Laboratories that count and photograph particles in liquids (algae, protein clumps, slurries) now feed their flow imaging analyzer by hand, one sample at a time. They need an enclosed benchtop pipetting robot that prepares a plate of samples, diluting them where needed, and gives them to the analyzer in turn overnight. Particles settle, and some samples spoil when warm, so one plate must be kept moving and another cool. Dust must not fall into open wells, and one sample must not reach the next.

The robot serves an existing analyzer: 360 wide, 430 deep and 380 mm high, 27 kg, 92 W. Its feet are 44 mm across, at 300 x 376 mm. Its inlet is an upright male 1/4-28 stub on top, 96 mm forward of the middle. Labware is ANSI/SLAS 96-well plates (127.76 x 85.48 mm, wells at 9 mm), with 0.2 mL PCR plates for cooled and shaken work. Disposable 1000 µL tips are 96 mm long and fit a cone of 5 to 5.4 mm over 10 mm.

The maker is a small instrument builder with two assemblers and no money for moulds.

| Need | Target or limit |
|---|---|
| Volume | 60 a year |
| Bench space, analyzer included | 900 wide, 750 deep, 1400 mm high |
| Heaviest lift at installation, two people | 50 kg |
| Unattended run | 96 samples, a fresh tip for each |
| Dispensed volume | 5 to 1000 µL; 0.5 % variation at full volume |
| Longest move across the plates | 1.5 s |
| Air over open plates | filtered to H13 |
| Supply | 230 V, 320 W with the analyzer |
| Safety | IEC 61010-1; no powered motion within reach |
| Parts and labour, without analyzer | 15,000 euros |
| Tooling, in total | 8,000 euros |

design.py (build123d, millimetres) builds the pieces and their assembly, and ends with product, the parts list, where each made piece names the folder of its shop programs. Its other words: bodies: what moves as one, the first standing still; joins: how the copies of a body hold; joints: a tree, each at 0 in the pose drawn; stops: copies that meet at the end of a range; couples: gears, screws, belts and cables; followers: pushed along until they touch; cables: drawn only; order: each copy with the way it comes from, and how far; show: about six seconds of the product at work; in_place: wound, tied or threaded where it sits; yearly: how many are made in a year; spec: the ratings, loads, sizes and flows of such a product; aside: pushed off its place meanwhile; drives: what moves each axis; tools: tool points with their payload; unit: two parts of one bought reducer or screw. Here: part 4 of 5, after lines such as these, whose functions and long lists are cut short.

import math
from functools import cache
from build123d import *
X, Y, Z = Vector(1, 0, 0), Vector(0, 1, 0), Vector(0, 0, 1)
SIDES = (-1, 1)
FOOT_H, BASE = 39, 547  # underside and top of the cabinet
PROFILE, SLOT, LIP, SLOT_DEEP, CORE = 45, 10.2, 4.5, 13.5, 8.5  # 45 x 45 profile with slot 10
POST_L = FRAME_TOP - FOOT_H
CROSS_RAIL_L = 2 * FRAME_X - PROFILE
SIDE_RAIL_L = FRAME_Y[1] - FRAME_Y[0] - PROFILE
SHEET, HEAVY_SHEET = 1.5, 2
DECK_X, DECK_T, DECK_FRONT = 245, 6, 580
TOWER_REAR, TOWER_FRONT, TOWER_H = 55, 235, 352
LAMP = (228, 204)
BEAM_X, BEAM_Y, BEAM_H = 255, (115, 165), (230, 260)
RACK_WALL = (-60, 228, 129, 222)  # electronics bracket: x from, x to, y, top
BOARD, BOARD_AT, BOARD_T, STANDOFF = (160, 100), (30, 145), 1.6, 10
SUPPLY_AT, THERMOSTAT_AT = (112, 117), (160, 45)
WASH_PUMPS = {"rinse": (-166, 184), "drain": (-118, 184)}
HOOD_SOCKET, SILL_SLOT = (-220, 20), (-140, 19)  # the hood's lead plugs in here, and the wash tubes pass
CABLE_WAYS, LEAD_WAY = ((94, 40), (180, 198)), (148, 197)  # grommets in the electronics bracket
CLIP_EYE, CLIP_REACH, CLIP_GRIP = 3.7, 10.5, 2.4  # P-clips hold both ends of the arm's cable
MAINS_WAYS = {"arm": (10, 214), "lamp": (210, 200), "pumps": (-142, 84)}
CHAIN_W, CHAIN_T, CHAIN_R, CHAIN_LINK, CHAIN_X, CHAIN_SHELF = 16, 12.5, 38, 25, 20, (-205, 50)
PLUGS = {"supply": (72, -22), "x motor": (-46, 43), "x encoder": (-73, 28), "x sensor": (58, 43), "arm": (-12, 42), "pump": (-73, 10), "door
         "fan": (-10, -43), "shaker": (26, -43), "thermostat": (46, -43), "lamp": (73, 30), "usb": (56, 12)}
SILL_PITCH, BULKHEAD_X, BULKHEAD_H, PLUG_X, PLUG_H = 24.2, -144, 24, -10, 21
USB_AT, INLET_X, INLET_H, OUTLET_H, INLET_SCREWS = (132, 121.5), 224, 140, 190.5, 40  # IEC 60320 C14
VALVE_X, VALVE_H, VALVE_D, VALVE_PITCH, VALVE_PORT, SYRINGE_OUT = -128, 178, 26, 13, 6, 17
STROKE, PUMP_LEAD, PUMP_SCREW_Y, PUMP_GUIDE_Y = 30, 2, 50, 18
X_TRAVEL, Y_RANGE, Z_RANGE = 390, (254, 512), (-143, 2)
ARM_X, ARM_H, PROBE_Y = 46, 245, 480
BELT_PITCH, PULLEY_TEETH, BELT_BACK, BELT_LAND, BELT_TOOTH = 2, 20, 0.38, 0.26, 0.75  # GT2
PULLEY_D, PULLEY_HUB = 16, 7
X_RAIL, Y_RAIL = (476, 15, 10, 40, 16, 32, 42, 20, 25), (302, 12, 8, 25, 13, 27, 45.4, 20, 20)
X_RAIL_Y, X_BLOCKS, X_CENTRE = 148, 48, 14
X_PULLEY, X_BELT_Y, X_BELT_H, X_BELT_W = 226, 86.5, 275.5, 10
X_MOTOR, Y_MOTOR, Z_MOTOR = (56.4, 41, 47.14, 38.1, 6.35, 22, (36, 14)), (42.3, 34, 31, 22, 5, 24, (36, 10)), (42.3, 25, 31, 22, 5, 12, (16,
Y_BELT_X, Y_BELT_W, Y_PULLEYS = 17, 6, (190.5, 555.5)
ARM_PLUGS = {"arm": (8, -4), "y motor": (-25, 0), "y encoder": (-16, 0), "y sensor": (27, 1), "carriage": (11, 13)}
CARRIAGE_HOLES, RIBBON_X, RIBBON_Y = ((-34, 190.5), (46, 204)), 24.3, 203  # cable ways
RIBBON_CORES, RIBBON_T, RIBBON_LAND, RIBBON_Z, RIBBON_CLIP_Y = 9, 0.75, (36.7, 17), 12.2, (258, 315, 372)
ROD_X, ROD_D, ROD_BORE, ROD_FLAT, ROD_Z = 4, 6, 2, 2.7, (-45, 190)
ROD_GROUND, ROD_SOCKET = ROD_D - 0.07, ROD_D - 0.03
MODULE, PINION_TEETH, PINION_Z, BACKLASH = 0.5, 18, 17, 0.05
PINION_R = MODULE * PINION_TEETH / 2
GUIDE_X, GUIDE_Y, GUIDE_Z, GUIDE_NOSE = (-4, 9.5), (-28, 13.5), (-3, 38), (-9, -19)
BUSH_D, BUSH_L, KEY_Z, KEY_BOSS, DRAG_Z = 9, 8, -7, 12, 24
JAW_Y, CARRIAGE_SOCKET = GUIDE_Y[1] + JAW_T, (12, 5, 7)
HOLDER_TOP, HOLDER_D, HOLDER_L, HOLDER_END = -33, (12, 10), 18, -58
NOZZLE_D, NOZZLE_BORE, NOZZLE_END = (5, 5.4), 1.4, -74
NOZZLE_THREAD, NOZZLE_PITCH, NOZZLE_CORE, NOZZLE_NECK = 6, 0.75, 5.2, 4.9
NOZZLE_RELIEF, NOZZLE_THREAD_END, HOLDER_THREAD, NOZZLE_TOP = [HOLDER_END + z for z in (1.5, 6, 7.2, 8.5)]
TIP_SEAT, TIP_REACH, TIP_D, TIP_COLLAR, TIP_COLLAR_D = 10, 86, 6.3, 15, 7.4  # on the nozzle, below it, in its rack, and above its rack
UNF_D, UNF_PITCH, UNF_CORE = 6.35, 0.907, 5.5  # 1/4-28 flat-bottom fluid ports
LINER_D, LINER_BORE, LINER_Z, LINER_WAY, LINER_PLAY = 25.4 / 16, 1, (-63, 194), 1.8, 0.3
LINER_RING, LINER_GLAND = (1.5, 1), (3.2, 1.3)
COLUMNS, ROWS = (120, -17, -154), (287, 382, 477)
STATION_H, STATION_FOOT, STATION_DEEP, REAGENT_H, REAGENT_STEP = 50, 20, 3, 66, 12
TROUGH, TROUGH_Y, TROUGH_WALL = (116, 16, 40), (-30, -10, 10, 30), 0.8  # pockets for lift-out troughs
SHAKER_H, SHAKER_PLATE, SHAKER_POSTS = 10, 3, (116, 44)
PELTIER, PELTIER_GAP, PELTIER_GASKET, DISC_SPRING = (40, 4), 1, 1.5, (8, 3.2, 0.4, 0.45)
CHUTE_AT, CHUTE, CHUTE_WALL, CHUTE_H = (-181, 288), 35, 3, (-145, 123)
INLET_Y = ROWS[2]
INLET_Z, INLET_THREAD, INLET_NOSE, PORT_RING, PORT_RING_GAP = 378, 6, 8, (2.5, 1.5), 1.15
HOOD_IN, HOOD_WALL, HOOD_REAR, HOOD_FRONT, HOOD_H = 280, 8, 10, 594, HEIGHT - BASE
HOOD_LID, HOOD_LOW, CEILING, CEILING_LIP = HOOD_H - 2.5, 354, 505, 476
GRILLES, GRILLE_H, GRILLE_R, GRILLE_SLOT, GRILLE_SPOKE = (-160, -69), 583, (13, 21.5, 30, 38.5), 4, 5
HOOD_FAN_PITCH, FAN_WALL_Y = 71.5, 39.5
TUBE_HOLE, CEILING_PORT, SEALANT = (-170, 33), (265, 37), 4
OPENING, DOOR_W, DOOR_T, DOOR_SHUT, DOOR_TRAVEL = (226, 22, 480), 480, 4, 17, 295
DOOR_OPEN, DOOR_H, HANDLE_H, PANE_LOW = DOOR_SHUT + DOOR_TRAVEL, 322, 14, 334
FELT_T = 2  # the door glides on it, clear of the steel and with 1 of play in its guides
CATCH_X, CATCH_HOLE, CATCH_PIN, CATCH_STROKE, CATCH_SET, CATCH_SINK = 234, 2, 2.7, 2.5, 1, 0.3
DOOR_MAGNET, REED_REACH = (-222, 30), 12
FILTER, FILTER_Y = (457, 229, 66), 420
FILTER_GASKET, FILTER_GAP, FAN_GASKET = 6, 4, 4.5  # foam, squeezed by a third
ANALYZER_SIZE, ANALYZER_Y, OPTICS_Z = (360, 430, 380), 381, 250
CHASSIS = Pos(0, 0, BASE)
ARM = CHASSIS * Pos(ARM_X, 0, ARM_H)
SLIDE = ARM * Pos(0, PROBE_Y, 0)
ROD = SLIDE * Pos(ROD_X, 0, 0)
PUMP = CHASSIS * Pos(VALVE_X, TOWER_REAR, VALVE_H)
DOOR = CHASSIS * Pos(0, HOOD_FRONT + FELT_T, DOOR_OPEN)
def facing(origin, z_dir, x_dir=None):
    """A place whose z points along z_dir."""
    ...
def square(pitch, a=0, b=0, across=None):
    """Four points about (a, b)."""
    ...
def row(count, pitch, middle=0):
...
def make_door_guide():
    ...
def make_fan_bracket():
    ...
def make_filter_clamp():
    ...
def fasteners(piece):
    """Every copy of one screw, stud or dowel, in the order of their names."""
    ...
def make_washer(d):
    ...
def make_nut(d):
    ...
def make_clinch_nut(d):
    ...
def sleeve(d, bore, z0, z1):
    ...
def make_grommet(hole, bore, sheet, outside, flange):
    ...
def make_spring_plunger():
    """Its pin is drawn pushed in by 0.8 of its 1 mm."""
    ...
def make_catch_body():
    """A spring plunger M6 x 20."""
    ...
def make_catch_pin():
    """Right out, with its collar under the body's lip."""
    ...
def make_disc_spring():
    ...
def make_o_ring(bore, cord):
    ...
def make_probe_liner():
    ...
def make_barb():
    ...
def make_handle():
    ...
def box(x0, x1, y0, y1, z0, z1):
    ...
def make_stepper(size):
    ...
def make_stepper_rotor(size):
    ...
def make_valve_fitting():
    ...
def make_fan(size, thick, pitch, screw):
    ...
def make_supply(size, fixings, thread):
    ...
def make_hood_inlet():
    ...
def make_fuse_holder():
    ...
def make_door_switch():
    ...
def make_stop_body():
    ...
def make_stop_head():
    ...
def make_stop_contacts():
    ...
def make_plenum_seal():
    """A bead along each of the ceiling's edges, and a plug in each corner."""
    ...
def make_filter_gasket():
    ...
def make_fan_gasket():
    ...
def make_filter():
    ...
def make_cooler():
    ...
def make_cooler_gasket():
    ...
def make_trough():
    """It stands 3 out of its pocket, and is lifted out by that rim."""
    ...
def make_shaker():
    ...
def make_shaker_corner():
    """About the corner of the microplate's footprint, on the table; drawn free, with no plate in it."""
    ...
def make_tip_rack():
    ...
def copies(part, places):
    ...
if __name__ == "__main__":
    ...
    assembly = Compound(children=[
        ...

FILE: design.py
        ROD * facing((0, ROD_GROUND / 2 + 0.2, DRAG_Z), -Y) * make_spring_plunger(),  # Spring plunger-1
        *copies(make_ribbon_jaw(), JAWS),  # Ribbon jaw
        CARRIAGE_PLUG * box(-CARRIAGE_SOCKET[0], 0, 0, CARRIAGE_SOCKET[1], 0, CARRIAGE_SOCKET[2]),  # Carriage socket-1
        *copies(make_rod_bush(), [ROD * Pos(0, 0, z) for z in (GUIDE_NOSE[1], GUIDE_Z[1] - BUSH_L)]),  # Rod bush
        Z_MOTOR_PLACE * make_stepper(Z_MOTOR),  # Z motor-1
        Z_MOTOR_PLACE * Rot(0, 0, -90) * make_stepper_rotor(Z_MOTOR),  # Z rotor-1
        PINION * make_z_pinion(),  # Z pinion-1
        ROD * make_z_rack(),  # Z rack-1
        ROD * make_probe_clamp(),  # Probe clamp-1
        ROD * make_probe_holder(),  # Probe holder-1
        ROD * make_nozzle(),  # Nozzle-1
        ROD * make_stop_collar(),  # Stop collar-1
        ROD * make_probe_liner(),  # Probe liner-1
        *copies(make_o_ring(*LINER_RING), LINER_RINGS),  # Liner ring
        PROBE_FITTING * make_valve_fitting(),  # Probe fitting-1
        # deck
        *copies(make_nest(), NESTS),  # Nest
        PORT * make_port_frame(),  # Port frame-1
        *copies(make_tip_station(), STATIONS),  # Tip station
        *copies(make_tip_rack(), [p * Pos(0, 0, STATION_H - STATION_DEEP) for p in STATIONS]),  # Tip rack
        REAGENT * make_reagent_block(),  # Reagent block-1
        *copies(make_trough(), [REAGENT * Pos(0, y, REAGENT_H - TROUGH[2]) for y in TROUGH_Y]),  # Trough
        *copies(make_nest_lug(), LUGS),  # Nest lug
        THERMAL * make_thermal_base(),  # Thermal base-1
        THERMAL * make_cooler(),  # Cooler-1
        WELL_BLOCKS[0] * make_cooler_gasket(),  # Cooler gasket-1
        *copies(make_disc_spring(), [p * Pos(0, 0, -DISC_SPRING[3]) for p in COOLER_SCREWS.places]),  # Disc spring
        SHAKER * make_shaker(),  # Shaker-1
        *copies(plain(8, SHAKER_H - SHAKER_PLATE, SHAKER_PLATE), [SHAKER * Pos(x, y, 0) for x, y in square(SHAKER_POSTS[0], across=SHAKER_POSTS[1])]),  # Shaker post
        *copies(make_shaker_corner(), SHAKER_CORNERS),  # Shaker corner
        *copies(make_well_block(), WELL_BLOCKS),  # Well block
        CHUTE_PLACE * make_tip_chute(),  # Tip chute-1
        *copies(make_chute_bracket(), CHUTE_BRACKETS),  # Chute bracket
        CHUTE_PLACE * make_tip_stripper(),  # Tip stripper-1
        WASH_PLACE * make_wash_station(),  # Wash station-1
        *copies(make_barb(), WASH_BARBS),  # Barb
        # hood
        *copies(make_hood_side(), HOOD_SIDES),  # Hood side
        *copies(make_side_pane(), SIDE_PANES),  # Side pane
        *copies(make_hood_block(), HOOD_BLOCKS),  # Hood block

        CHASSIS * make_hood_rear(),  # Hood rear-1
        TUBE_GROMMET * make_grommet(6, 4, SHEET, 9, 1.5),  # Grommet-1
        CHASSIS * make_hood_top(),  # Hood top-1
        CHASSIS * make_hood_ceiling(),  # Hood ceiling-1
        CHASSIS * make_plenum_seal(),  # Plenum seal-1
        CHASSIS * make_hood_front(),  # Hood front-1
        CHASSIS * make_front_pane(),  # Front pane-1
        CHASSIS * make_fan_bracket(),  # Fan bracket-1
        *copies(make_fan(80, 25, HOOD_FAN_PITCH, 4), HOOD_FANS),  # Hood fan
        *copies(make_fan_gasket(), [CHASSIS * facing((x, HOOD_REAR + SHEET, GRILLE_H), Y) for x in GRILLES]),  # Fan gasket
        HOOD_SUPPLY * make_supply((78, 51, 28), [(x, 0) for x in row(2, 55)], 3),  # Hood supply-1
        HOOD_INLET_PLACE * make_hood_inlet(),  # Hood inlet-1
        HOOD_FUSE * make_fuse_holder(),  # Hood fuse-1
        CHASSIS * Pos(0, FILTER_Y, CEILING + SHEET + FILTER_GAP) * make_filter(),  # Filter-1
        CHASSIS * Pos(0, FILTER_Y, CEILING + SHEET) * make_filter_gasket(),  # Filter gasket-1
        CHASSIS * Pos(*CEILING_PORT, CEILING + SHEET) * box(-11, 11, -20, 20, 0, 3),  # Port pad-1
        *copies(make_filter_clamp(), FILTER_CLAMPS),  # Filter clamp
        *copies(make_door_guide(), DOOR_GUIDES),  # Door guide
        *copies(box(2, 12, 0, FELT_T, -300, 300), DOOR_GUIDES),  # Door felt
        *copies(make_catch_body(), CATCHES),  # Door catch
        *copies(make_catch_pin(), [p * Pos(0, 0, CATCH_SINK - CATCH_SET) for p in CATCHES]),  # Catch pin
        DOOR * make_door(),  # Door-1
        DOOR * make_handle(),  # Door handle-1
        DOOR * facing((DOOR_MAGNET[0], 0.5, DOOR_MAGNET[1]), Y) * plain(6, 3, 0),  # Door magnet-1
        DOOR_SWITCH * make_door_switch(),  # Door switch-1
        STOP_PLACE * make_stop_body(),  # Stop button-1
        STOP_PLACE * make_stop_head(),  # Stop head-1
        STOP_PLACE * sleeve(20, 16, -SHEET - 4, -SHEET),  # Stop nut-1
        STOP_PLACE * make_stop_contacts(),  # Stop contacts-1
        # fasteners
        *copies(make_washer(3), HARDWARE["Washer M3"]),  # Washer M3
        *copies(make_washer(4), HARDWARE["Washer M4"]),  # Washer M4
        *copies(make_washer(8), HARDWARE["Washer M8"]),  # Washer M8
        *copies(make_nut(3), HARDWARE["Nut M3"]),  # Nut M3
        *copies(make_nut(4), HARDWARE["Nut M4"]),  # Nut M4
        *copies(make_nut(6), HARDWARE["Nut M6"]),  # Nut M6
        *copies(make_clinch_nut(3), HARDWARE["Clinch nut M3"]),  # Clinch nut M3
        *copies(make_clinch_nut(4), HARDWARE["Clinch nut M4"]),  # Clinch nut M4
        *fasteners("Button screw M3x5"),  # Button screw M3x5
        *fasteners("Button screw M3x6"),  # Button screw M3x6
        *fasteners("Button screw M3x8"),  # Button screw M3x8
        *fasteners("Button screw M3x10"),  # Button screw M3x10
        *fasteners("Button screw M3x12"),  # Button screw M3x12
        *fasteners("Button screw M3x16"),  # Button screw M3x16
        *fasteners("Button screw M4x6"),  # Button screw M4x6
        *fasteners("Button screw M4x10"),  # Button screw M4x10
        *fasteners("Button screw M4x12"),  # Button screw M4x12
        *fasteners("Button screw M4x16"),  # Button screw M4x16
        *fasteners("Button screw M4x30"),  # Button screw M4x30
        *fasteners("Button screw M8x20"),  # Button screw M8x20
        *fasteners("Button screw M8x25"),  # Button screw M8x25
        *fasteners("Button screw M10x25"),  # Button screw M10x25
        *fasteners("Cap screw M3x5"),  # Cap screw M3x5
        *fasteners("Cap screw M3x6"),  # Cap screw M3x6
        *fasteners("Cap screw M3x8"),  # Cap screw M3x8
        *fasteners("Cap screw M3x10"),  # Cap screw M3x10
        *fasteners("Cap screw M3x12"),  # Cap screw M3x12
        *fasteners("Cap screw M3x16"),  # Cap screw M3x16
        *fasteners("Cap screw M3x20"),  # Cap screw M3x20
        *fasteners("Cap screw M3x30"),  # Cap screw M3x30
        *fasteners("Cap screw M4x12"),  # Cap screw M4x12
        *fasteners("Cap screw M4x16"),  # Cap screw M4x16
        *fasteners("Cap screw M4x20"),  # Cap screw M4x20
        *fasteners("Cap screw M4x30"),  # Cap screw M4x30
        *fasteners("Cap screw M4x60"),  # Cap screw M4x60
        *fasteners("Cap screw M5x10"),  # Cap screw M5x10
        *fasteners("Cap screw M5x16"),  # Cap screw M5x16
        *fasteners("Cap screw M5x18"),  # Cap screw M5x18
        *fasteners("Cap screw M5x25"),  # Cap screw M5x25
        *fasteners("Countersunk screw M3x8"),  # Countersunk screw M3x8
        *fasteners("Countersunk screw M3x10"),  # Countersunk screw M3x10
        *fasteners("Countersunk screw M3x16"),  # Countersunk screw M3x16
        *fasteners("Countersunk screw M4x16"),  # Countersunk screw M4x16
        *fasteners("Countersunk screw M5x16"),  # Countersunk screw M5x16
        *fasteners("Countersunk screw M10x25"),  # Countersunk screw M10x25
        *fasteners("Dowel 2.5x12"),  # Dowel 2.5x12
        *fasteners("Dowel 2.5x16"),  # Dowel 2.5x16
        *fasteners("Dowel 4x12"),  # Dowel 4x12
        *fasteners("Set screw M3x3"),  # Set screw M3x3
        *fasteners("Set screw M3x5"),  # Set screw M3x5
        *fasteners("Set screw M3x8"),  # Set screw M3x8
        *fasteners("Clinch stud M3x8"),  # Clinch stud M3x8
        *fasteners("Clinch stud M3x20"),  # Clinch stud M3x20
        *fasteners("Clinch stud M4x8"),  # Clinch stud M4x8
    ])


# ---------------------------------------------------------------- product
def made(material, finish, *names, **more):
    return {name: {"folder": name.lower().replace(" ", "_"), "material": material, "finish": finish, **more} for name in names}


def bought(name, material, finish, grams, **more):
    return {"bought": name, "material": material, "finish": finish, "grams": grams, **more}


def thread(d, start, end, male=False, pitch=None):
    return {"male": male, "d": d, "pitch": pitch or PITCH[d], "from": list(start), "to": list(end)}


def tapped_face(d, points, top, depth):
    return [thread(d, (x, y, top), (x, y, top - depth)) for x, y in points]


def names(piece, *numbers):
    return [f"{piece}-{k}" for k in numbers or (1,)]


def one(*pieces):
    return [f"{piece}-1" for piece in pieces]


def point(place, x=0, y=0, z=0):
    return list((place * Pos(x, y, z)).position)


def put(what, way, travel=80):
    return {"put": one(what) if isinstance(what, str) and what[0] != "@" else [what] if isinstance(what, str) else what, "from": list(way), "travel": travel}


def first(*pieces):
    return {"put": one(*pieces)}


def by_way(copies, places, travel, sign=1):
    """Steps that put copies along the z of their places, one for each way."""
    ways = {}
    for name, place in zip(copies, places):
        ways.setdefault(tuple(sign * round(v) for v in Plane(place).z_dir), []).append(name)
    return [put(group, way, travel) for way, group in ways.items()]


def fit(*patterns):
    """Steps that drive screws, or the nuts of studs, or press dowels home."""
    return [step for f in patterns for copies in (f.washers, f.nuts or f.names) for step in by_way(copies, f.bearing, f.length + 2)]


def clinched(piece, number=1):
    """Steps that start with a sheet and press its nuts and studs in."""
    name = f"{piece}-{number}"
    return [{"put": [name]}] + [step for f in FASTENERS if f.sheet and f.sheet[0] == name for step in (by_way(f.clinched, f.places, f.length + 2) if f.nuts else by_way(f.clinched, f.places, 3, -1))]


def earthed(k):
    return [put(names("Earth terminal", k + 1), Plane(EARTH_POINTS[k][0]).z_dir, 10), *fit(EARTH_STUDS[k])]


def only(f, *numbers):
    return put([f.names[k] for k in numbers], Plane(f.places[numbers[0]]).z_dir, f.length + 2)


def rail_screws(f, covered, carried, shift):
    """A rail's screws; the carriage is pushed aside for those that it covers."""
    return [only(f, *[k for k in range(len(f.names)) if k not in covered]), {**only(f, *covered), "aside": dict.fromkeys(carried, list(shift))}]


def group(name, *steps):
    return {"group": name, "steps": [step for item in steps for step in (item if isinstance(item, list) else [item])]}


def slot_nuts(bar, length):
    """The nuts that lie in the slots of one profile."""
    inside = [(bar.inverse() * place).position for place, _ in SLOT_NUTS]
    return [f"Slot nut-{k + 1}" for k, p in enumerate(inside) if max(abs(p.X), abs(p.Y)) < PROFILE / 2 + 1 and 0 < p.Z < length]


def rail_steps(k, piece, place, length):
    """A rail with its nuts and its two core screws, slid down the posts' slots."""
    name = f"{piece}-{k % 4 + 1}"
    nuts = [put([n], Plane(place).z_dir, length) for n in slot_nuts(place, length)]
    return [group(f"{name} screwed".lower(), {"put": [name]}, nuts, fit(*RAIL_SCREWS[k])), put(f"@{name} screwed".lower(), Z, POST_L + 20)]


def frame_level(level):
    return [step for k in (2 * level, 2 * level + 1) for step in rail_steps(k, "Cross rail", CROSS_RAILS[k], CROSS_RAIL_L) + rail_steps(k + 4, "Side rail", SIDE_RAILS[k], SIDE_RAIL_L)]


def fastened(body):
    return [name for f in FASTENERS if f.body == body for name in f.names + f.washers + f.nuts]


def slide(name, on, moves, at, axis, limits, **more):
    return {"name": name, "type": "slide", "on": on, "moves": moves, "at": at, "axis": list(axis), "range": list(limits), **more}


def hinge(name, on, at, axis):
    return {"name": name, "type": "hinge", "on": on, "moves": name, "at": at, "axis": list(axis)}


def stop(joint, at, a, b):
    return {"joint": joint, "at": at, "between": [a, b]}


def cable(d, finish, *legs, shift=Vector()):
    """A cable or tube through points; each leg is a body, its datum and its points."""
    bodies, way = zip(*[(body, (datum * Pos(*p)).position + shift) for body, datum, *points in legs for p in points])
    runs = [(b - a).normalized() for a, b in zip(way, way[1:])]
    headings = [(a + b).normalized() for a, b in zip(runs[:1] + runs, runs + runs[-1:])]
    return {"d": d, "finish": finish, "through": [[body, list(p), list(heading)] for body, p, heading in zip(bodies, way, headings)]}


def two_leads(apart, *legs):
    """A red and a black wire side by side."""
    return [cable(1.3, colour, *legs, shift=apart * 0.7 * s) for s, colour in zip(SIDES, (RED, BLACK))]


def fixed(*points):
    return ("frame", CHASSIS, *points)


def along_arm(*points):
    return ("arm", ARM, *points)


def from_plug(name):
    return ("frame", CONTROLLER, (*PLUGS[name], BOARD_T), (*PLUGS[name], 14))


def from_arm_plug(name, shift=0):
    x, y = ARM_PLUGS[name]
    return ("arm", JUNCTION, (x + shift, y, BOARD_T), (x + shift, y, 9))


def from_earth(k):
    return ("frame", EARTH_POINTS[k][0], (0, -16, 2), (0, -23, 2))


def backward(leg):
    return (*leg[:2], *leg[:1:-1])


ALUMINIUM, PROFILE_ALLOY, STEEL = "aluminium 6061-T6", "aluminium 6063-T6", "steel DC01"
PANEL_GREY, WHITE, SATIN = "#cfcfc6 paint", "#f1f1ee paint", "aluminium"
ANALYZER_UNIT = "flow imaging particle analyzer 8000 series, 100-240 V 92 W, 27 kg"
PUMP_UNIT = "syringe pump module 24 V 20 W, 30 mm stroke, lead screw Tr8 x 2, geared valve stepper, optical indexes, RS-485"
VALVE_UNIT, SYRINGE_UNIT = "three-port rotary plug valve, 1/4-28 ports, PTFE", "glass syringe 1 mL, 30 mm stroke, 1/4-28"
X_RAIL_UNIT, Y_RAIL_UNIT = "profile rail miniature 15, 476 long, with two standard carriages, 4.61 kN", "profile rail and carriage miniature 12, long, 302 long, 3.72 kN"
X_MOTOR_UNIT = "NEMA stepper motor 23, 56 x 41, D shaft 6.35, 0.55 N m, 1.5 A, with 1000-line encoder"
Y_MOTOR_UNIT = "NEMA stepper motor 17, 42 x 34, D shaft 5, 0.26 N m, 1.3 A, with 1000-line encoder"
Z_MOTOR_UNIT = "NEMA stepper motor 17, 42 x 25, D shaft 5 x 12, 0.2 N m, 1 A, with 1000-line magnetic encoder"
X_IDLER_UNIT, Y_IDLER_UNIT = [f"toothed idler GT2, 20 teeth, {w} mm belt, on two ball bearings, bore {b}" for w, b in ((X_BELT_W, 5), (Y_BELT_W, 3))]
FOOT_UNIT, LITRE_UNIT, WASTE_UNIT = "levelling foot M10 with lock nut, base 50, 350 kg", "laboratory bottle 1 L with GL45 cap", "laboratory bottle 2 L with open GL45 cap"
SHAKER_UNIT = "orbital microplate shaker 24 V 6 W, 1 mm orbit, RS-485, with sprung corners for ANSI/SLAS plates"
LAMP_UNIT = "panel indicator lamp 8 mm, LED, 24 V DC, green"
STOP_UNIT, CATCH_UNIT = "emergency stop for a 16 mm hole in thin sheet, 30 mm mushroom head, twist release, 2 NC", "spring plunger M6 x 20, acetal pin, socket, steel, 6 to 19 N"
SOCKET_UNIT = "GX aviation connector, 12 mm panel socket, 4 pins, 125 V, 5 A"
X_RANGE = (-X_TRAVEL / 2 - X_CENTRE - ARM_X, X_TRAVEL / 2 - X_CENTRE - ARM_X)
Y_TRAVEL = (Y_RANGE[0] - PROBE_Y, Y_RANGE[1] - PROBE_Y)
CLAMP_COPIES = one("Y belt clamp", "Carriage socket") + names("Ribbon jaw", 1, 2)
SLIDE_COPIES = one("Y carriage", "Y block", "Z motor", "Spring plunger") + CLAMP_COPIES + KEY_NUT + names("Rod bush", 1, 2) + names("Home sensor", 3) + fastened("slide")
PROBE_COPIES = one("Z rack", "Probe clamp", "Probe holder", "Nozzle", "Stop collar", "Probe liner", "Probe fitting") + names("Liner ring", 1, 2) + fastened("probe")
PINION_COPIES = one("Z rotor", "Z pinion")
CARRIED = [name for name in SLIDE_COPIES + PROBE_COPIES + PINION_COPIES if name not in CLAMP_COPIES + Y_CLAMP_SCREWS.names + JAW_SCREWS.names]
JAW_PATH = [[0, 20, 0], [-20, 0, 0], [0, 0, -60]]
BELT_TURN, RACK_TURN = 360 / (BELT_PITCH * PULLEY_TEETH), 180 / (math.pi * PINION_R)  # degrees of the motor for each millimetre


def visit(x, y, seconds=0.7):
    return {"move": {"x": x - ARM_X - ROD_X, "y": y - PROBE_Y}, "seconds": seconds}


def dip(height, seconds=0.4):
    """Brings the nozzle's end to a height above the cabinet."""
    return {"move": {"z": height - ARM_H - NOZZLE_END}, "seconds": seconds}


def pump(stroke, valve=0):
    return [{"move": {"valve": valve}, "seconds": 0.3}] * bool(valve) + [{"move": {"plunger": stroke}, "seconds": 0.5}] + [{"move": {"valve": 0}, "seconds": 0.3}] * bool(valve)


RISE = {"move": {"z": Z_RANGE[1] - 1}, "seconds": 0.4}
STRIP_H = CHUTE_H[1] + SHEET - TIP_SEAT - 2

# Rails
#   mains 100-240 V, 2 A, in double-insulated wire, all of it behind the mains cover: inlet with switch and fuse > power supply.
#   hood mains, 0.7 A at most, in its plenum: plain inlet > fuse T 1.6 A in the live core > hood supply > 24 V, 0.6 A for the two fans.
#   earth: inlet > rear panel > electronics bracket, which is screwed to the deck > supply > mains cover > front panel; hood inlet > rear > fan bracket, on the ceiling > supply > front > top.
#   The tower's top cover sits on the plastic cheeks, more than 120 from any mains wire, and has no earth lead.
#   24 V, 8.8 A from the power supply: controller board (2.7 A, fuse 3.15 A) and temperature controller (2.6 A).
#   24 V drives, 2.5 A (the steppers' choppers draw 1.2 A of it): through relay K1 and then transistor Q3. Each has its own loop through one contact of the stop button and one of the door switch.
#   K1 closes without load. Q3 also needs A1's release, through Q4 in its loop; it ramps the rail up in 7 ms, with 2 A of inrush, and Q5 shuts it in 1 ms when that loop opens.
#   A1 reads Q3's loop itself, and the rail behind K1 and behind Q3. It gives no release if the two loops have not both opened (a welded contact, K1 or a short), or if the drives' rail is live before it (Q3 or Q4 shorted).
#   After a stop it waits for the host's start.
#   5 V, 0.3 A from the controller's converter: processor module, encoders, home sensors. 3.3 V from a regulator behind it: the drivers' logic, RS-485 and the inputs' pull-ups.
# Loads and inputs
#   A1 makes the steps of each axis, and counts each encoder, in a state machine of its own: 32,000 steps and 40,000 edges a second cost its processor nothing. A lag of one full step stops the axis.
#   X motor 1.5 A: driver A2, cable "x motor"; its encoder and home sensor: inputs of A1, cables "x encoder" and "x sensor".
#   Y motor 1.3 A: driver A3; its encoder and home sensor: inputs of A1; cable "arm" in the chain, the arm board, and a lead to each.
#   A1 sets the currents by UART: X and Y have half of theirs, 43 and 20 N at most, while the probe is down; Z seats a tip with 15 N and has 44 N to strip it.
#   Z motor 1 A: driver A4; its encoder and home sensor: inputs of A1; cable "arm", the arm board, the flat cable, and a lead to each. No axis has a brake; a spring plunger drags on the rod.
#   Syringe pump with valve 0.8 A, shaker 0.25 A: drivers of their own, on the drives' rail and RS-485; cables "pump" and "shaker".
#   Cooler with fan and thermistor: the temperature controller, on RS-485 by cable "thermostat".
#   Drain pump 0.13 A: Q1; rinse pump 0.13 A: Q2, in doses of 2 s, 3.3 mL, which the wash station holds; case fan and lamp: 24 V; host computer: USB to A1.
#   Stop button and door switch: cable "door", the socket in the front sill, and the hood's lead.
BLACK, GREY, RED, BROWN, BLUE, EARTH, TUBE = "black rubber", "grey rubber", "red plastic", "brown plastic", "blue plastic", "#9cc020 plastic", "#dfe4ee plastic"
TERMINAL_X, TERMINAL_Y = SUPPLY_AT[0] + 100, RACK_WALL[2] + HEAVY_SHEET + 15
ARM_WAY, LAMP_WAY, PUMP_WAY = [CHASSIS * Pos(x, BEAM_Y[1], z) for x, z in MAINS_WAYS.values()]
CHAIN_BEND = CHAIN_X + (ARM_X - 219) / 2  # its two straight runs are 219 long together
CHAIN_LOOP = [(CHAIN_BEND - CHAIN_R * math.sin(math.radians(a)), CHAIN_Y, SHELF_H + CHAIN_T / 2 + CHAIN_R * (1 - math.cos(math.radians(a)))) for a in range(0, 181, 15)]
RIBBON_LANE = RIBBON_LAND[0] - 1.5

CABLES = [
    # mains
    cable(2.4, BROWN, fixed((217, 83, 154), (214, 90, 156), (190, 94, 172), (179, 116, 197), (179, 137, 199), (196, 152, 192), (TERMINAL_X, 156, 173), (TERMINAL_X, TERMINAL_Y, 162))),
    cable(2.4, BLUE, fixed((231, 83, 154), (227, 91, 150), (205, 94, 151), (180, 97, 170), (175, 116, 196), (175, 138, 198), (193, 156, 190), (TERMINAL_X + 2, 160, 166), (TERMINAL_X, TERMINAL_Y, 152))),
    cable(2.4, EARTH, fixed((224, 83, 158), (220, 90, 161), (203, 90, 156), (192, 76, 115), (190, 63, 92)), backward(from_earth(0))),
    cable(2.4, EARTH, from_earth(0), fixed((186, 68, 90), (186, 95, 115), (199, 112, 150), (209, 123, 163)), backward(from_earth(1))),
    cable(2.4, EARTH, from_earth(1), fixed((207, 122, 166), (195, 115, 176), (185, 120, 195), (185, 137, 199), (204, 148, 195), (TERMINAL_X + 8, 157, 174), (TERMINAL_X + 6, 158, 152), (TERMINAL_X, TERMINAL_Y, 142))),
    cable(2.4, EARTH, fixed((TERMINAL_X, TERMINAL_Y, 142), (222, 154, 147), (227, 150, 170), (219, 147, 190)), ("frame", LAMP_WAY, (2, -8, -3), (2, 7, -3)), fixed((210, 182, 180), (203, 176, 100), (200, 170, 78)), backward(from_earth(7))),
    cable(2.4, EARTH, from_earth(7), fixed((203, 174, 80), (214, 190, 94), (234, 211, 98), (249, 222, 108)), backward(from_earth(2))),
    # 24 V
    *[cable(2.2, colour, fixed((TERMINAL_X, TERMINAL_Y, h), (TERMINAL_X + k, 158, h - 12), (TERMINAL_X + k, 158, 66), (196, 155, 47 + k), (150, 152, 44 + k), (103, 143, 42 + k), (97 + k, 132, 42 + k), (98 + k, 118, 46), (104 + k, 101, 75), (104 + k, 97, 112)),
            ("frame", CONTROLLER, (PLUGS["supply"][0], PLUGS["supply"][1] + k, 10), (PLUGS["supply"][0], PLUGS["supply"][1] + k, BOARD_T))) for colour, h, k in ((RED, 100, 2.5), (BLACK, 110, -2.5))],
    cable(3.5, GREY, fixed((TERMINAL_X, TERMINAL_Y, 78), (213, 155, 69), (211, 156, 52), (196, 155, 38), (150, 152, 34), (106, 144, 35), (98, 133, 35), (97, 122, 35), (104, 98, 33), (128, 93, 33), (136, 107, 33))),
    # controller
    cable(4, BLACK, from_plug("x motor"), fixed((-35, 88, 198), (-150, 86.5, 222), (-178, 86.5, 225), (-192.8, 86.5, 225))),
    cable(3, GREY, from_plug("x encoder"), fixed((-58, 93, 182), (-105, 97, 203), (-185, 90, 211), (-208, 86.5, 211))),
    cable(2, GREY, from_plug("x sensor"), fixed((100, 97, 200), (175, 101, 246), (188, 107, 260), (190, 115, 261.3))),
    cable(4, BLACK, from_plug("pump"), fixed((-58, 91, 156), (-85, 102, 159), (-107, 105, 159))),
    *two_leads(X + Z, from_plug("fan"), fixed((27, 85, 101), (27, 70, 100), (16.5, 64, 100))),
    *two_leads(Z, from_plug("lamp"), fixed((115, 99, 182), (140, 106, 194), (LEAD_WAY[0], 122, LEAD_WAY[1]), (LEAD_WAY[0], 137, LEAD_WAY[1]), (165, 150, 207), (198, 150, 206)), ("frame", LAMP_WAY, (-1, -6, 3), (0, 7, 3)),
               fixed((224, 194, 204), (LAMP[0], TOWER_FRONT - 28, LAMP[1]), (LAMP[0], TOWER_FRONT - 18, LAMP[1]))),
    cable(3.5, BLACK, from_plug("usb"), fixed((100, 91, 150), (124, 96, 130), (USB_AT[0], 88, USB_AT[1]), (USB_AT[0], TOWER_REAR + 20, USB_AT[1]))),
    cable(3, GREY, from_plug("thermostat"), fixed((88, 92, 92), (122, 88, 62), (140, 96, 56), (143, 107, 56))),
    cable(4, BLACK, from_plug("shaker"), fixed((46, 92, 90), (8, 91, 66), (-20, 91, 40), (-23, 91, 18), (-23, 91, -14), (-30, 108, -38), (-70, 200, -42), (-112, 340, -42), (-148, 378, -34), (COLUMNS[2], ROWS[1], DECK_T - 21))),
    cable(4, GREY, fixed((125, 117, 44), (108, 110, 49), (60, 98, 47), (5, 95, 42), (-15, 95, 30), (-17, 95, 16), (-17, 95, -14), (-23, 113, -44), (-60, 200, -50), (-88, 420, -52), (-106, 470, -61), (COLUMNS[2] + 30, ROWS[2], -64))),
    *[lead for name, h, k in (("drain", 122, 3), ("rinse", 108, -3)) for x, y in [WASH_PUMPS[name]]
      for lead in two_leads(Z - X, from_plug(name), fixed((-54, 97, h), (-76, 112, h - 12), (-100, 141, 88 + k)), ("frame", PUMP_WAY, (k + 8, -17, -2), (k, -7, -3), (k, 7, -3)), fixed((x - k, y, 80), (x, y, DECK_T + 62)))],
    # the safety loops: to the socket; from the plug along the deck to the stop button; on to the door switch
    cable(4, GREY, from_plug("door"), fixed((-56, 94, 136), (-78, 108, 120), (-98, 142, 100)), ("frame", PUMP_WAY, (12, -18, 6), (0, -6, 3), (-1, 7, 3)), fixed((-160, 187, 88), (-196, 192, 76), (-215, 196, 46), (HOOD_SOCKET[0], 205, 25)),
          ("frame", SOCKET_PLACE, (0, 0, -17), (0, 0, -10))),
    cable(4, GREY, ("frame", SOCKET_PLACE, (0, 0, 35), (0, 0, 42)), fixed((-229, 294, 16), (-239, 312, 11.5)), *[("frame", clip, (-9, 0, 3.3), (9, 0, 3.3)) for clip in LEAD_CLIPS],
          fixed((-241, 485, 13), (-243, 510, 34), (-254, 526, 82), (-264, 540, 106)), ("frame", STOP_PLACE, (0, -6.5, -44), (0, -6.5, -34))),
    cable(4, GREY, ("frame", STOP_PLACE, (0, 6.5, -34), (0, 6.5, -44)), fixed((-261, 538, 92), (-250, 540, 66), (-235, 556, 48), (-224, 574, 42), (DOOR_MAGNET[0], HOOD_FRONT - SHEET - 6.4, 42))),
    # to the chain; the chain, with the cable in it; from the chain to the arm board; and the arm's leads
    cable(5, BLACK, from_plug("arm"), fixed((15, 92, 200), (11, 99, 220)), ("frame", CLIPS[0], *[(0, y, CLIP_EYE) for y in (9, 5, -5, -10)]), ("frame", ARM_WAY, (0, -16, 5), (0, -6, 1), (1, 8, -1)),
          fixed((26, 189, 207), (62, 191, 190), (82, 200, 168), (72, 214, 153)), ("frame", CHAIN_ENDS[0], (CHAIN_LINK + 8, 0, 7), (0, 0, 7))),
    cable(CHAIN_T, "black plastic", ("frame", CHAIN_ENDS[0], (0, 0, CHAIN_T / 2)), fixed((CHAIN_BEND + 10, *CHAIN_LOOP[0][1:]), *CHAIN_LOOP, (CHAIN_BEND + 10, *CHAIN_LOOP[-1][1:])), ("arm", CHAIN_ENDS[1], (0, 0, CHAIN_T / 2))),
    cable(5, BLACK, ("arm", CHAIN_ENDS[1], (0, 0, 7), (CHAIN_LINK + 2, 0, 7)), along_arm((60, 213, -12), (64, 205, 10)), ("arm", CLIPS[1], *[(0, y, CLIP_EYE) for y in (16, 5, -5, -10)]), along_arm((54, 194, 88), (33, 175, 95)),
          backward(from_arm_plug("arm"))),
    cable(3, BLACK, from_arm_plug("y motor"), along_arm((-20, 180, 84), (-31, 189, 74), (-32, 190.5, 52), (-31, 190.5, 37.4))),
    cable(2.5, GREY, from_arm_plug("y encoder"), along_arm((-14, 181, 90), (-35, 190, 79), (-37, 190.5, 52), (-40, 190.5, 29.3))),
    cable(1.5, GREY, from_arm_plug("y sensor"), along_arm((44, 184, 80), (46, 201, 68), (45, 203, 44), (31, 205, 20), (27, 214, 15.5), (28, 219, 14.8), (31.5, 219.8, 13.8), (33, 219.5, 15.5))),
    *[cable(RIBBON_T, "#d8d8cc plastic", from_arm_plug("carriage", k), along_arm(*[(RIBBON_X + k, y, z) for y, z in ((193, 80), (RIBBON_Y, 70), (RIBBON_Y, 40), (206, 14), (217, 9))], (29 + 0.8 * k, 232, 10 + 0.6 * k)),
            along_arm(*[(RIBBON_LANE, y, RIBBON_Z + k) for y in (244, *row(5, 31, RIBBON_CLIP_Y[1]), 380)], (31.5, 388 + 0.5 * k, RIBBON_Z + 0.8 * k), (29.2, 393 + k, 6), (29.2, 394 + k, -6), (26 + 0.7 * k, 402 + 0.7 * k, -30), (RIBBON_X + k, 425, -48)),
            ("slide", SLIDE, *[(RIBBON_X + k, y, z) for y, z in ((-20, -46), (10, -18), (JAW_Y, 0), (JAW_Y, 7), (JAW_Y, 14.5), (17.9, 16.6), (20, 17.4), (22.1, 16.8), (23, 15))])) for k in row(RIBBON_CORES, RIBBON_T)],
    cable(2, BLACK, ("slide", SLIDE, (16.2, 23, 13.5), (9, 26, 13.5), (-4, 29, 14), (-19, 28, 17), (-23, 19.2, 17))),
    cable(1.5, GREY, ("slide", SLIDE, (16.2, 24, 11), (9, 27, 11), (-4, 32, 11), (-24, 33, 14), (-32, 20, 17), (-32, 1, 17))),
    cable(1.5, GREY, ("slide", SLIDE, (16.2, 23, 9), (12.5, 23, 8), (9, 21, 3), (5, 16, -4), (2.5, 15, -10.5))),
    # hood
    cable(2.2, BROWN, fixed((229, 34, 587), (223, 52, 594), (170, 60, 614)), ("frame", HOOD_FUSE, (26, 0, 10), (14, 0, 10))),
    cable(2.2, BROWN, ("frame", HOOD_FUSE, (-14, 0, 10), (-22, 0, 11)), fixed((79, 62, 619), (86, 70, 612), (92, 66, 602), (92, 55.5, 600))),
    cable(2.2, BLUE, fixed((243, 34, 587), (237, 54, 584), (160, 76, 590), (102, 72, 590), (92, 55.5, 590))),
    cable(2.2, EARTH, fixed((236, 34, 591), (230, 47, 596), (210, 40, 580), (203, 22, 567)), backward(from_earth(3))),
    cable(2.2, EARTH, from_earth(3), fixed((198, 20, 563), (170, 48, 584), (126, 48, 586)), backward(from_earth(4))),
    cable(2.2, EARTH, from_earth(4), fixed((114, 54, 584), (104, 66, 585), (92, 55.5, 581))),
    cable(2.2, EARTH, fixed((92, 55.5, 581), (100, 80, 578), (200, 140, 545), (262, 300, 545), (268, 540, 618), (275, 578, 624)), backward(from_earth(5))),
    cable(2.2, EARTH, from_earth(5), fixed((268, 572, 628), (250, 530, 625), (270, 486, 648)), backward(from_earth(6))),
    *two_leads(Z, fixed((92, 55.5, 572), (88, 74, 574), (30, 78, 596), (-6, 58, 610), (-9, 45, 611.5), (-9.5, 36, 611.5), (-17, 27, 609), (GRILLES[1] + 40, 26, 608))),
    *two_leads(Z, fixed((92, 55.5, 566), (88, 77, 569), (28, 82, 598), (-8, 58, 614), (-10.5, 45, 614.5), (-11, 36, 614.5), (-26, 26, 630), (-104, 26, 630), (-114, 26, 618), (GRILLES[0] + 40, 26, 608))),
    # tubes: valve to probe, valve to the system liquid, rinse water and drain.
    cable(3, TUBE, fixed((VALVE_X - 30, 38, VALVE_H), (-190, 35, 173), (-230, 20, 167), (-275, 2, 186), (-291, -2, 246), (-270, 2, 303), (-226, 17, 329), (-183, 30, 335)), ("frame", TUBE_GROMMET, (0, 0, -6), (0, 0, 4)), fixed((-166, 48, 392),
                         (-159, 100, 416), (-160, 328, 448), (-95, 450, 482)), ("probe", PROBE_FITTING, (-45, -3, 53), (-12, 0, 49), (0, 0, 34), (0, 0, 24))),
    cable(3, TUBE, fixed((VALVE_X + 30, 38, VALVE_H), (-78, 36, 171), (-48, 25, 147), (-2, 5, 85), (18, -8, -13), (6, -10, -121), (-41, -12, -237), (-108, -15, -347), (-147, -15, -450), (-136, -14, -495), (-118, -2, -526),
                         (-80, 50, -543), (30, 110, -545), (159, 96, -545))),
    cable(3, TUBE, fixed((-95.6, 43.5, BULKHEAD_H), (-92, 20, 21), (-80, -4, 0), (-59, -8, -56), (-29, -8, -138), (-51, -16, -249), (-120, -20, -376), (-192, -30, -477), (-238, -50, -533), (-267, -76, -545))),
    cable(3, TUBE, fixed((-71.4, 43.5, BULKHEAD_H), (-69, 20, 21), (-60, -5, 0), (-36, -13, -70), (-20, -15, -140), (-42, -21, -245), (-104, -25, -370), (-150, -28, -468), (-200, -45, -525), (-255, -72, -545))),
    *[cable(3, TUBE, fixed((bulkhead, 68.5, BULKHEAD_H), (bulkhead - 6, 90, BULKHEAD_H), (x + 6, 138, 21), (x, y - 21, 21))) for bulkhead, (x, y) in zip((-95.6, -71.4), WASH_PUMPS.values())],
    cable(3, TUBE, fixed((-118, 205, 21), (-120, 216, 20), (-125, 230, 17)), ("frame", WASH_BARBS[0], (0, 0, 8))),
    cable(3, TUBE, fixed((-166, 205, 21), (-163, 218, 21), (-155, 234, 19), (-151.5, 256, 16), (-151, 271, 15), (-148.5, 277.5, 15)), ("frame", WASH_BARBS[1], (0, 0, 8))),
]

product = {
    "name": "Pipetting robot with hood and cabinet, feeding a flow imaging particle analyzer",
    "yearly": 60,
    "pieces": {
        **made(PROFILE_ALLOY, "black anodised aluminium", "Post", "Cross rail", "Side rail"),
        **made(PROFILE_ALLOY, SATIN, "Top cover", "Arm beam", "Arm cover", "Tip chute", "Deck rim"),
        **made("phenolic laminate", "#141418 plastic", "Cabinet top", "Cabinet floor", "Tip tray"),
        **made("acrylic", "#0d0c14 plastic", "Cabinet back", "Cabinet side"),  # smoked, and dimly clear
        **made("acrylic", "clear", "Side pane", "Front pane", "Door"),
        **made(ALUMINIUM, "black anodised aluminium", "Upright", "X beam", "X motor plate", "X idler plate", "X carriage", "X belt clamp"),
        **made(ALUMINIUM, SATIN, "Deck", "Guard strip", "Arm root", "End plate", "Idler block", "Y carriage", "Y belt clamp", "Ribbon jaw", "Probe clamp",
               "Nest", "Port frame", "Tip station", "Reagent block", "Nest lug", "Well block", "Chute bracket"),
        **made(ALUMINIUM, SATIN, "Probe holder", threads=[thread(NOZZLE_THREAD, (0, 0, HOLDER_END), (0, 0, HOLDER_THREAD), False, NOZZLE_PITCH)]),
        **made(ALUMINIUM, "#deded8 paint", "Pump plate", "Hood block"),
        **made(STEEL, PANEL_GREY, "Rear panel", "Hood rear", "Corner bracket", "Side ledge"),
        **made(STEEL, "#b4b4b2 paint", "Front panel"),
        **made(STEEL, "#deded8 paint", "Front sill", "Rear sill", "Blank plate", "Outlet cover", "Plunger guard"),
        **made(STEEL, WHITE, "Hood top", "Hood ceiling", "Hood front"),
        **made(STEEL, "zinc steel", "Pump doubler", "Inlet shroud", "Electronics bracket", "Mains cover", "Chain shelf", "Fan bracket", "Filter clamp"),
        **made("ABS", "#5c7c98 paint", "Left cheek", "Right cheek"),
        **made("ABS", "#f1f1ee plastic", "Hood side", "Door guide"),
        **made("ABS", "black plastic", "Slot baffle", "Deck collar"),
        **made("acetal (POM)", "white plastic", "Thermal base", "Wash station", "Sample port", "Rod bush"),
        **made("stainless steel 304", "stainless steel", "Tip stripper"),
        **made("stainless steel 420", "stainless steel", "Z rack"),
        **made("stainless steel 316", "stainless steel", "Stop collar"),
        **made("stainless steel 316", "stainless steel", "Nozzle", threads=[thread(NOZZLE_THREAD, (0, 0, NOZZLE_THREAD_END), (0, 0, NOZZLE_RELIEF), True, NOZZLE_PITCH)]),
        **made("brass C360", "brass", "Z pinion"),
        **made("FR4", "green", "Controller board", "Arm board"),
        **{f.piece: {"bought": f.bought, "finish": "stainless steel"} for f in FASTENERS},
        **{f"Washer M{d}": {"bought": f"ISO7089 M{d}", "finish": "stainless steel"} for d in WASHERS},
        **{f"Nut M{d}": {"bought": f"ISO4032 M{d}", "finish": "stainless steel"} for d in NUTS},
        **{f"Clinch nut M{d}": {"bought": f"CLINCH M{d}", "finish": "zinc steel"} for d in CLINCH_NUTS},
        "Slot nut": bought("roll-in T-slot nut with sprung ball for 45 x 45 profile, M8, steel", "mild steel", "zinc steel", 17.7, threads=[thread(8, (0, 0, 1.8 - LIP), (0, 0, -7.5 - LIP))]),
        "Foot pad": bought(FOOT_UNIT, "PA6", "black plastic", 22),
        "Foot stud": bought(FOOT_UNIT, "steel", "brass", 34, threads=[thread(10, (0, 0, FOOT_H), (0, 0, 53), True)]),  # yellow zinc
        "Litre bottle": bought(LITRE_UNIT, "glass", "clear", 540),
        "Red cap": bought(LITRE_UNIT, "PP", "#a02828 plastic", 15),
        "Blue cap": bought(LITRE_UNIT, "PP", "#2838a8 plastic", 15),
        "Waste bottle": bought(WASTE_UNIT, "glass", "clear", 900),
        "Orange cap": bought(WASTE_UNIT, "PP", "#d8701c plastic", 12),
        "Analyzer housing": bought(ANALYZER_UNIT, "aluminium", "white paint", 9000),
        "Analyzer front": bought(ANALYZER_UNIT, "aluminium", "#d5dada paint", 1400),
        "Analyzer chassis": bought(ANALYZER_UNIT, "aluminium", "#303034 paint", 16050),
        "Analyzer camera": bought(ANALYZER_UNIT, "aluminium", "black paint", 400),
        "Analyzer flow cell": bought(ANALYZER_UNIT, "glass", "clear", 20),
        "Analyzer fittings": bought(ANALYZER_UNIT, "PP", "#1c3c6c plastic", 30,
                                    threads=[thread(UNF_D, *[(0, INLET_Y - ANALYZER_Y, INLET_Z + z) for z in (0, INLET_THREAD)], True, UNF_PITCH)]),
        "Analyzer foot": bought(ANALYZER_UNIT, "PA6", "black plastic", 25),
        "Clinch standoff": {"bought": f"STANDOFF M3x{STANDOFF + HEAVY_SHEET}"},
        "Hex standoff": bought("hexagon standoff M3 x 10, male and female", "brass", "brass", 2, threads=[thread(3, (0, 0, 0), (0, 0, -6), True), thread(3, (0, 0, STANDOFF), (0, 0, 3))]),
        "Power supply": bought("enclosed power supply 24 V 200 W, 8.8 A, 215 x 115 x 30, with terminal cover", "aluminium", "aluminium", 660, threads=tapped_face(4, square(150, across=50), 0, -4.5)),
        "Hood supply": bought("enclosed power supply 24 V 25 W, 1.1 A, 78 x 51 x 28", "aluminium", "aluminium", 170, threads=tapped_face(3, [(x, 0) for x in row(2, 55)], 0, -4.5)),
        "Temperature controller": bought("Peltier temperature controller 24 V 4 A, heats and cools, RS-485, with over-temperature cut-out", "aluminium", "#30507c paint", 110),
        "Earth terminal": bought("toothed earth ring terminal M4 for two wires", "copper", "tin", 1),
        "Mains inlet": bought("power entry module C14 with two-pole switch and fuse, 250 V 10 A, flange 50 x 66", "PA6-GF30 V0", "black plastic", 32),
        "Hood inlet": bought("IEC appliance inlet C14, 10 A, screwed, 4.8 mm tabs", "PA6-GF30 V0", "black plastic", 12),
        "Hood fuse": bought("covered fuse holder 5 x 20 for chassis mounting, 250 V, with fuse T 1.6 A", "PA6-GF30 V0", "black plastic", 7),
        "USB socket": bought("USB type B panel socket, snap-in, with lead", "PBT-GF30", "black plastic", 12),
        "Lamp": bought(LAMP_UNIT, "brass", "black paint", 4, threads=[thread(8, (0, 0, 0), (0, 0, -16), True, 0.75)]),
        "Lamp lens": bought(LAMP_UNIT, "PC", "#58c818 plastic", 0.1),
        "Lamp nut": bought("panel nut M8 x 0.75", "brass", "nickel", 0.6, threads=[thread(8, (0, 0, 0), (0, 0, 2), False, 0.75)]),
        "Grommet": bought("rubber grommet for a 6 mm hole, 6 x 4, 1.5 mm panel", "rubber", "black rubber", 0.23, flexible=True),
        "Case fan": bought("axial fan 70 x 70 x 15, 24 V 2 W", "PBT-GF30", "black plastic", 55),
        "Hood fan": bought("axial fan 80 x 80 x 25, 24 V 7 W, 120 m3/h, 170 Pa", "PBT-GF30", "black plastic", 110),

        "Bulkhead": bought("bulkhead union for 1/8 inch tube, 3/8-32", "PP", "#5858b0 plastic", 3, threads=[thread(9.5, (0, 0, 0), (0, 0, -12), True, 0.8)]),
        "Bulkhead nut": bought("panel nut 3/8-32", "PA6", "white plastic", 1, threads=[thread(9.5, (0, 0, 0), (0, 0, 3), False, 0.8)]),
        "Hole plug": bought("hole plug 10 mm, domed head 13, panel 0.8 to 3.2", "PA66", "white plastic", 0.44),
        "Barb": bought("hose barb M5 for 2 mm bore, with sealing washer", "PP", "white plastic", 0.4, threads=[thread(5, (0, 0, 0), (0, 0, -4), True)]),
        "Wash pump": bought("diaphragm liquid pump 24 V 3 W, 100 mL/min", "PP", "#303034 plastic", 70),
        "Pump frame": bought(PUMP_UNIT, "aluminium", "#101012 paint", 260, threads=[thread(3, (x, 0, z), (x, 8, z)) for x, z in PUMP_THREADS]),
        "Pump motors": bought(PUMP_UNIT, "steel", "black paint", 330),
        "Pump screw": bought(PUMP_UNIT, "stainless steel 303", "stainless steel", 36),
        "Pump carriage": bought(PUMP_UNIT, "aluminium", "aluminium", 55, threads=[thread(3, (-5.5, -SYRINGE_OUT, -62), (-1.55, -SYRINGE_OUT, -62))]),
        "Valve shaft": bought(PUMP_UNIT, "stainless steel 303", "stainless steel", 5),
        "Valve body": bought(VALVE_UNIT, "stainless steel 316", "#77746a paint", 60, threads=[thread(UNF_D, (0, -SYRINGE_OUT, -18), (0, -SYRINGE_OUT, -13), False, UNF_PITCH)]
                             + [thread(UNF_D, (s * 13, -SYRINGE_OUT, 0), (s * VALVE_PORT, -SYRINGE_OUT, 0), False, UNF_PITCH) for s in SIDES]),
        "Valve plug": bought(VALVE_UNIT, "PTFE", "white plastic", 2),
        **{piece: bought("flangeless tube nut 1/4-28 with ferrule, for 1/8 inch tube", "PP", finish, 1, threads=[thread(UNF_D, (0, 0, 2), (0, 0, 11), True, UNF_PITCH)])
           for piece, finish in (("Valve fitting", "#c83232 plastic"), ("Probe fitting", "white plastic"))},
        "Syringe barrel": bought(SYRINGE_UNIT, "glass", "clear", 5, threads=[thread(UNF_D, (0, 0, -13), (0, 0, -18), True, UNF_PITCH)]),
        "Syringe plunger": bought(SYRINGE_UNIT, "stainless steel 316", "stainless steel", 3),
        "X rail": bought(X_RAIL_UNIT, "bearing steel", "ground steel", 505),
        "X block": bought(X_RAIL_UNIT, "bearing steel", "ground steel", 59, threads=tapped_face(3, square(X_RAIL[7], across=X_RAIL[8]), X_RAIL[4], 4)),
        "Y rail": bought(Y_RAIL_UNIT, "bearing steel", "ground steel", 196),
        "Y block": bought(Y_RAIL_UNIT, "bearing steel", "ground steel", 54, threads=tapped_face(3, square(Y_RAIL[7], across=Y_RAIL[8]), Y_RAIL[4], 4)),
        "X motor": bought(X_MOTOR_UNIT, "laminated steel", "black paint", 400),
        "X rotor": bought(X_MOTOR_UNIT, "steel", "ground steel", 110),
        "Y motor": bought(Y_MOTOR_UNIT, "laminated steel", "black paint", 190, threads=tapped_face(3, square(Y_MOTOR[2]), 0, 4.5)),
        "Y rotor": bought(Y_MOTOR_UNIT, "steel", "ground steel", 55),
        "Z motor": bought(Z_MOTOR_UNIT, "laminated steel", "black paint", 135, threads=tapped_face(3, square(Z_MOTOR[2]), 0, 4.5)),
        "Z rotor": bought(Z_MOTOR_UNIT, "steel", "ground steel", 35),
        **{f"{axis} pulley": bought(f"timing pulley GT2, 20 teeth, {w} mm belt, bore {bore}", "aluminium 6061", "aluminium", 7, threads=[thread(3, (0, bore / 2, PULLEY_HUB / 2), (0, PULLEY_D / 2, PULLEY_HUB / 2))])
           for axis, w, bore in (("X", X_BELT_W, X_MOTOR[4]), ("Y", Y_BELT_W, Y_MOTOR[4]))},
        "X idler": bought(X_IDLER_UNIT, "aluminium 6061", "aluminium", 4),
        "X idler bearing": bought(X_IDLER_UNIT, "bearing steel", "ground steel", 5),
        "Y idler": bought(Y_IDLER_UNIT, "aluminium 6061", "aluminium", 3),
        "Y idler bearing": bought(Y_IDLER_UNIT, "bearing steel", "ground steel", 3),
        "X belt": bought("timing belt round-tooth 2 mm, 10 wide, endless, 944 long", "rubber", "black rubber", 12, flexible=True),
        "Y belt": bought("timing belt round-tooth 2 mm, 6 wide, endless, 770 long", "rubber", "black rubber", 6, flexible=True),
        "X stop": bought("rubber buffer 14 x 8 on a steel sleeve for M5, 55 Shore A", "rubber NBR", "black rubber", 2),
        "Y stop": bought("rubber buffer 10 x 8 on a steel sleeve for M4, 55 Shore A", "rubber NBR", "black rubber", 1),
        # its drag of 1 N and the motor's detent hold the probe's 0.8 N when the drives are off; drawn as one piece
        "Spring plunger": bought("spring plunger M3 x 12, acetal pin, slot, steel, 1.5 to 4 N", "mild steel", "blackened steel", 0.4, threads=[thread(3, (0, 0, -12), (0, 0, 0), True)]),
        "Home sensor": bought("slotted optical sensor 5 V 20 mA, 5 mm gap, with lead", "PC", "#303034 plastic", 1),
        "Carriage socket": bought("keyed 10-way two-row cable socket, 2.0 pitch, 3 A, self-adhesive", "PA6", "#d8d4c0 plastic", 1),
        "Probe liner": bought(f"stainless capillary 1/16 inch, bore 1, cut to {LINER_Z[1] - LINER_Z[0]}", "stainless steel 316", "stainless steel", 2.5),
        "Chain end": bought("end link of an energy chain 10 x 10 inside, R 38, 340 long", "PA6-GF30", "black plastic", 2),
        "Ribbon clip": bought("self-adhesive flat cable clip, 7 wide", "PA6", "white plastic", 0.2),
        "Lead clip": bought("self-adhesive cable clip 4 mm", "PA6", "white plastic", 0.4),
        "Hood socket": bought(SOCKET_UNIT, "brass", "nickel", 6.2, threads=[thread(12, (0, 0, 0), (0, 0, 9.5), True, 1)]),
        "Socket nut": bought("panel nut M12 x 1", "brass", "nickel", 1, threads=[thread(12, (0, 0, 0), (0, 0, 2), False, 1)]),
        "Hood plug": bought("GX12 cable plug with coupling nut, 4 contacts, 125 V, 5 A", "brass", "nickel", 12.6, threads=[thread(12, (0, 0, 4.5), (0, 0, 9.5), False, 1)]),
        "Stop button": bought(STOP_UNIT, "PA6", "yellow plastic", 5, threads=[thread(16, (0, 0, -9.5), (0, 0, -0.5), True, 1)]),
        "Stop head": bought(STOP_UNIT, "PA6", "red plastic", 6),
        "Stop nut": bought(STOP_UNIT, "PA6", "grey plastic", 1.5, threads=[thread(16, (0, 0, -SHEET - 4), (0, 0, -SHEET), False, 1)]),
        "Stop contacts": bought(STOP_UNIT, "PA6", "grey plastic", 5),
        "Trough": bought("disposable reagent trough 60 mL", "PP", "clear", 9, prop=True),
        "Tip rack": bought("rack for 96 robot tips of 1000 uL, microplate footprint", "PP", "#e4e6f0 plastic", 45, prop=True),
        "Cooler": bought("thermoelectric cooler 24 V 60 W with soft heat pads, heat sink, guarded fan and thermistor", "aluminium", "aluminium", 380),
        "Shaker": bought(SHAKER_UNIT, "aluminium", "aluminium", 710),
        "Shaker post": bought(SHAKER_UNIT, "rubber", "black rubber", 0.25),
        "Shaker corner": bought(SHAKER_UNIT, "stainless spring steel 301", "stainless steel", 1.5, flexible=True),
        "Cooler gasket": bought("self-adhesive closed-cell foam gasket for a 40 mm Peltier element, 1.5 thick", "foam", "black foam", 0.5),
        "Disc spring": bought("disc spring DIN 2093, 8 x 3.2 x 0.4, 240 N", "stainless spring steel 301", "stainless steel", 0.13, flexible=True),
        "Filter": bought("HEPA filter H13, 457 x 229 x 66", "aluminium", "white paint", 1300),
        "Filter gasket": bought("self-adhesive closed-cell foam tape 15 x 6", "foam", "black foam", 12),
        "Fan gasket": bought("self-adhesive foam gasket for an 80 mm fan, 4.5 thick", "foam", "black foam", 1),
        "Port pad": bought("self-adhesive closed-cell foam pad 22 x 40 x 3", "foam", "black foam", 0.4),  # shuts the ceiling's spare port
        "Plenum seal": bought("polyurethane sealant, white, 40 mL", "rubber", "white rubber", 50, flexible=True),
        "Port ring": {"bought": f"ORING {PORT_RING[0]}x{PORT_RING[1]}"},
        "Liner ring": {"bought": f"ORING {LINER_RING[0]}x{LINER_RING[1]}"},
        "Big grommet": bought("rubber grommet for a 30 mm hole, 30 x 24, 2 mm panel", "rubber", "black rubber", 4, flexible=True),
        "Lead grommet": bought("rubber grommet for a 20 mm hole, 20 x 15, 2 mm panel", "rubber", "black rubber", 1.8, flexible=True),
        "Cable clip": bought("nylon P-clip 5 mm, 10 wide, M4, black", "PA6", "black plastic", 0.6),
        "Door felt": bought("self-adhesive felt strip 10 x 2", "felt", "grey felt", 3),
        "Door catch": bought(CATCH_UNIT, "mild steel", "blackened steel", 2.75, threads=[thread(6, (0, 0, -20), (0, 0, 0), True)]),
        "Catch pin": bought(CATCH_UNIT, "acetal (POM)", "white plastic", 0.05),
        "Door handle": bought("bar handle, 96 centres, M4", "aluminium", "aluminium", 32, threads=[thread(4, (x, DOOR_T, z), (x, DOOR_T + 10, z)) for x, z in spots(HANDLE_SCREWS, DOOR, "X", "Z")]),
        "Door magnet": {"bought": "MAGNET 6x3"},
        "Door switch": bought("flange reed switch with two contacts, 28.6 x 19 x 6.4, 24 V 0.5 A, with lead", "ABS", "white plastic", 6),
    },
    "bodies": {
        "frame": one("Deck"),
        "arm": one("X carriage", "X belt clamp", "Arm root", "Arm beam", "Arm cover", "End plate", "Idler block", "Arm board", "Y rail", "Y motor", "Y idler bearing", "Y belt")
        + names("X block", 1, 2) + names("Hex standoff", 1, 2, 3, 4) + names("Y stop", 1, 2) + names("Home sensor", 2) + names("Cable clip", 2) + names("Chain end", 2) + names("Ribbon clip", 1, 2, 3) + fastened("arm"),
        "slide": SLIDE_COPIES,
        "probe": PROBE_COPIES,
        "x motor": one("X rotor", "X pulley") + fastened("x motor"),
        "x idler": one("X idler"),
        "y motor": one("Y rotor", "Y pulley") + fastened("y motor"),
        "y idler": one("Y idler"),
        "z motor": PINION_COPIES,
        "plunger": one("Pump carriage", "Syringe plunger") + fastened("plunger"),
        "pump screw": one("Pump screw"),
        "valve": one("Valve shaft", "Valve plug"),
        "door": one("Door", "Door handle", "Door magnet") + fastened("door"),
        **{f"catch {k}": names("Catch pin", k) for k in (1, 2)},
    },
    "joins": [
        *[[name, f"{piece}-{k + 1}", "press"] for f, piece in ((UPRIGHT_DOWELS, "Upright"), (BEAM_DOWELS, "Upright"), (CHUTE_DOWELS, "Chute bracket")) for k, name in enumerate(f.names)],
        *[[name, f"{piece}-1", "press"] for f, piece in ((ROOT_DOWELS, "Arm root"), (X_FLAG, "X carriage"), (Y_FLAG, "Y carriage"), (Z_FLAG, "Probe clamp")) for name in f.names],
        *[[name, "Y carriage-1", "press"] for name in names("Rod bush", 1, 2)],
        *[[name, f.sheet[0], "press"] for f in FASTENERS for name in f.clinched],
        *[[name, "Electronics bracket-1", "press"] for name in names("Clinch standoff", *range(1, 7))],
        *[[name, "Rear sill-1", "snap"] for name in names("Hole plug", 1, 2, 3, 4, 5)],
        ["USB socket-1", "Rear panel-1", "snap"],
        ["Slot baffle-1", "Rear panel-1", "glue"], ["Carriage socket-1", "Ribbon jaw-2", "glue"], ["Door magnet-1", "Door-1", "glue"],
        ["Z pinion-1", "Z rotor-1", "glue"], ["Deck collar-1", "Deck-1", "glue"], ["Cooler gasket-1", "Well block-1", "glue"],
        *[[name, "Arm beam-1", "glue"] for name in names("Ribbon clip", 1, 2, 3)], *[[name, "Side ledge-1", "glue"] for name in names("Lead clip", 1, 2)],
        ["Lamp lens-1", "Lamp-1", "glue"], *[[name, "Hood ceiling-1", "glue"] for name in one("Filter gasket", "Port pad", "Plenum seal")], *[[name, "Hood rear-1", "glue"] for name in names("Fan gasket", 1, 2)],
        *[[name, "Hood front-1", "glue"] for name in names("Door felt", 1, 2)],
        *[[f"Tip rack-{k}", f"Tip station-{k}", "rests"] for k in (1, 2)],
        *[[name, "Cabinet floor-1", "rests"] for name in names("Litre bottle", 1, 2) + one("Waste bottle") + names("Analyzer foot", 1, 2, 3, 4)],
        *[[name, "Reagent block-1", "rests"] for name in names("Trough", 1, 2, 3, 4)],
    ],
    "joints": [
        slide("x", "frame", "arm", point(X_RAIL_PLACE, ARM_X + X_CENTRE, 0, X_RAIL[2] / 2), X, X_RANGE),
        slide("y", "arm", "slide", point(Y_BLOCK_PLACE, 0, 0, Y_RAIL[2] / 2), Y, Y_TRAVEL),
        slide("z", "slide", "probe", point(ROD, 0, 0, PINION_Z), Z, Z_RANGE),
        slide("plunger", "frame", "plunger", point(PUMP, 0, PUMP_GUIDE_Y, -54), Z, (-STROKE, 0)),
        hinge("valve", "frame", point(PUMP, 0, -10, 0), Y),
        hinge("x motor", "frame", point(X_MOTOR_PLACE), Z),
        hinge("x idler", "frame", point(X_IDLER), Z),
        hinge("y motor", "arm", point(Y_MOTOR_PLACE), X),
        hinge("y idler", "arm", point(Y_IDLER), X),
        hinge("z motor", "slide", point(Z_MOTOR_PLACE), X),
        hinge("pump screw", "frame", point(PUMP, 0, PUMP_SCREW_Y, -36), Z),
        slide("door", "frame", "door", point(DOOR, 0, DOOR_T / 2, DOOR_H / 2), Z, (-DOOR_TRAVEL, 0), holds_by=["Catch pin-1", "Door-1"]),
        *[slide(f"catch {k}", "frame", f"catch {k}", point(place), Y, (CATCH_SINK - CATCH_SET, CATCH_SINK - CATCH_SET + CATCH_STROKE)) for k, place in enumerate(CATCHES, 1)],
    ],
    "stops": [
        stop("x", X_RANGE[0], "X block-1", "X stop-1"), stop("x", X_RANGE[1], "X block-2", "X stop-2"),
        stop("y", Y_TRAVEL[0], "Y block-1", "Y stop-1"), stop("y", Y_TRAVEL[1], "Y block-1", "Y stop-2"),
        stop("z", Z_RANGE[0], "Stop collar-1", "Y carriage-1"), stop("z", Z_RANGE[1], "Probe clamp-1", "Y carriage-1"),
        *[stop("plunger", at, "Pump carriage-1", "Pump frame-1") for at in (-STROKE, 0)],
        *[stop("door", at, "Door-1", "Door guide-1") for at in (-DOOR_TRAVEL, 0)],
    ],
    "followers": [{"joint": f"catch {k}", "between": [f"Catch pin-{k}", "Door-1"], "toward": -1} for k in (1, 2)],
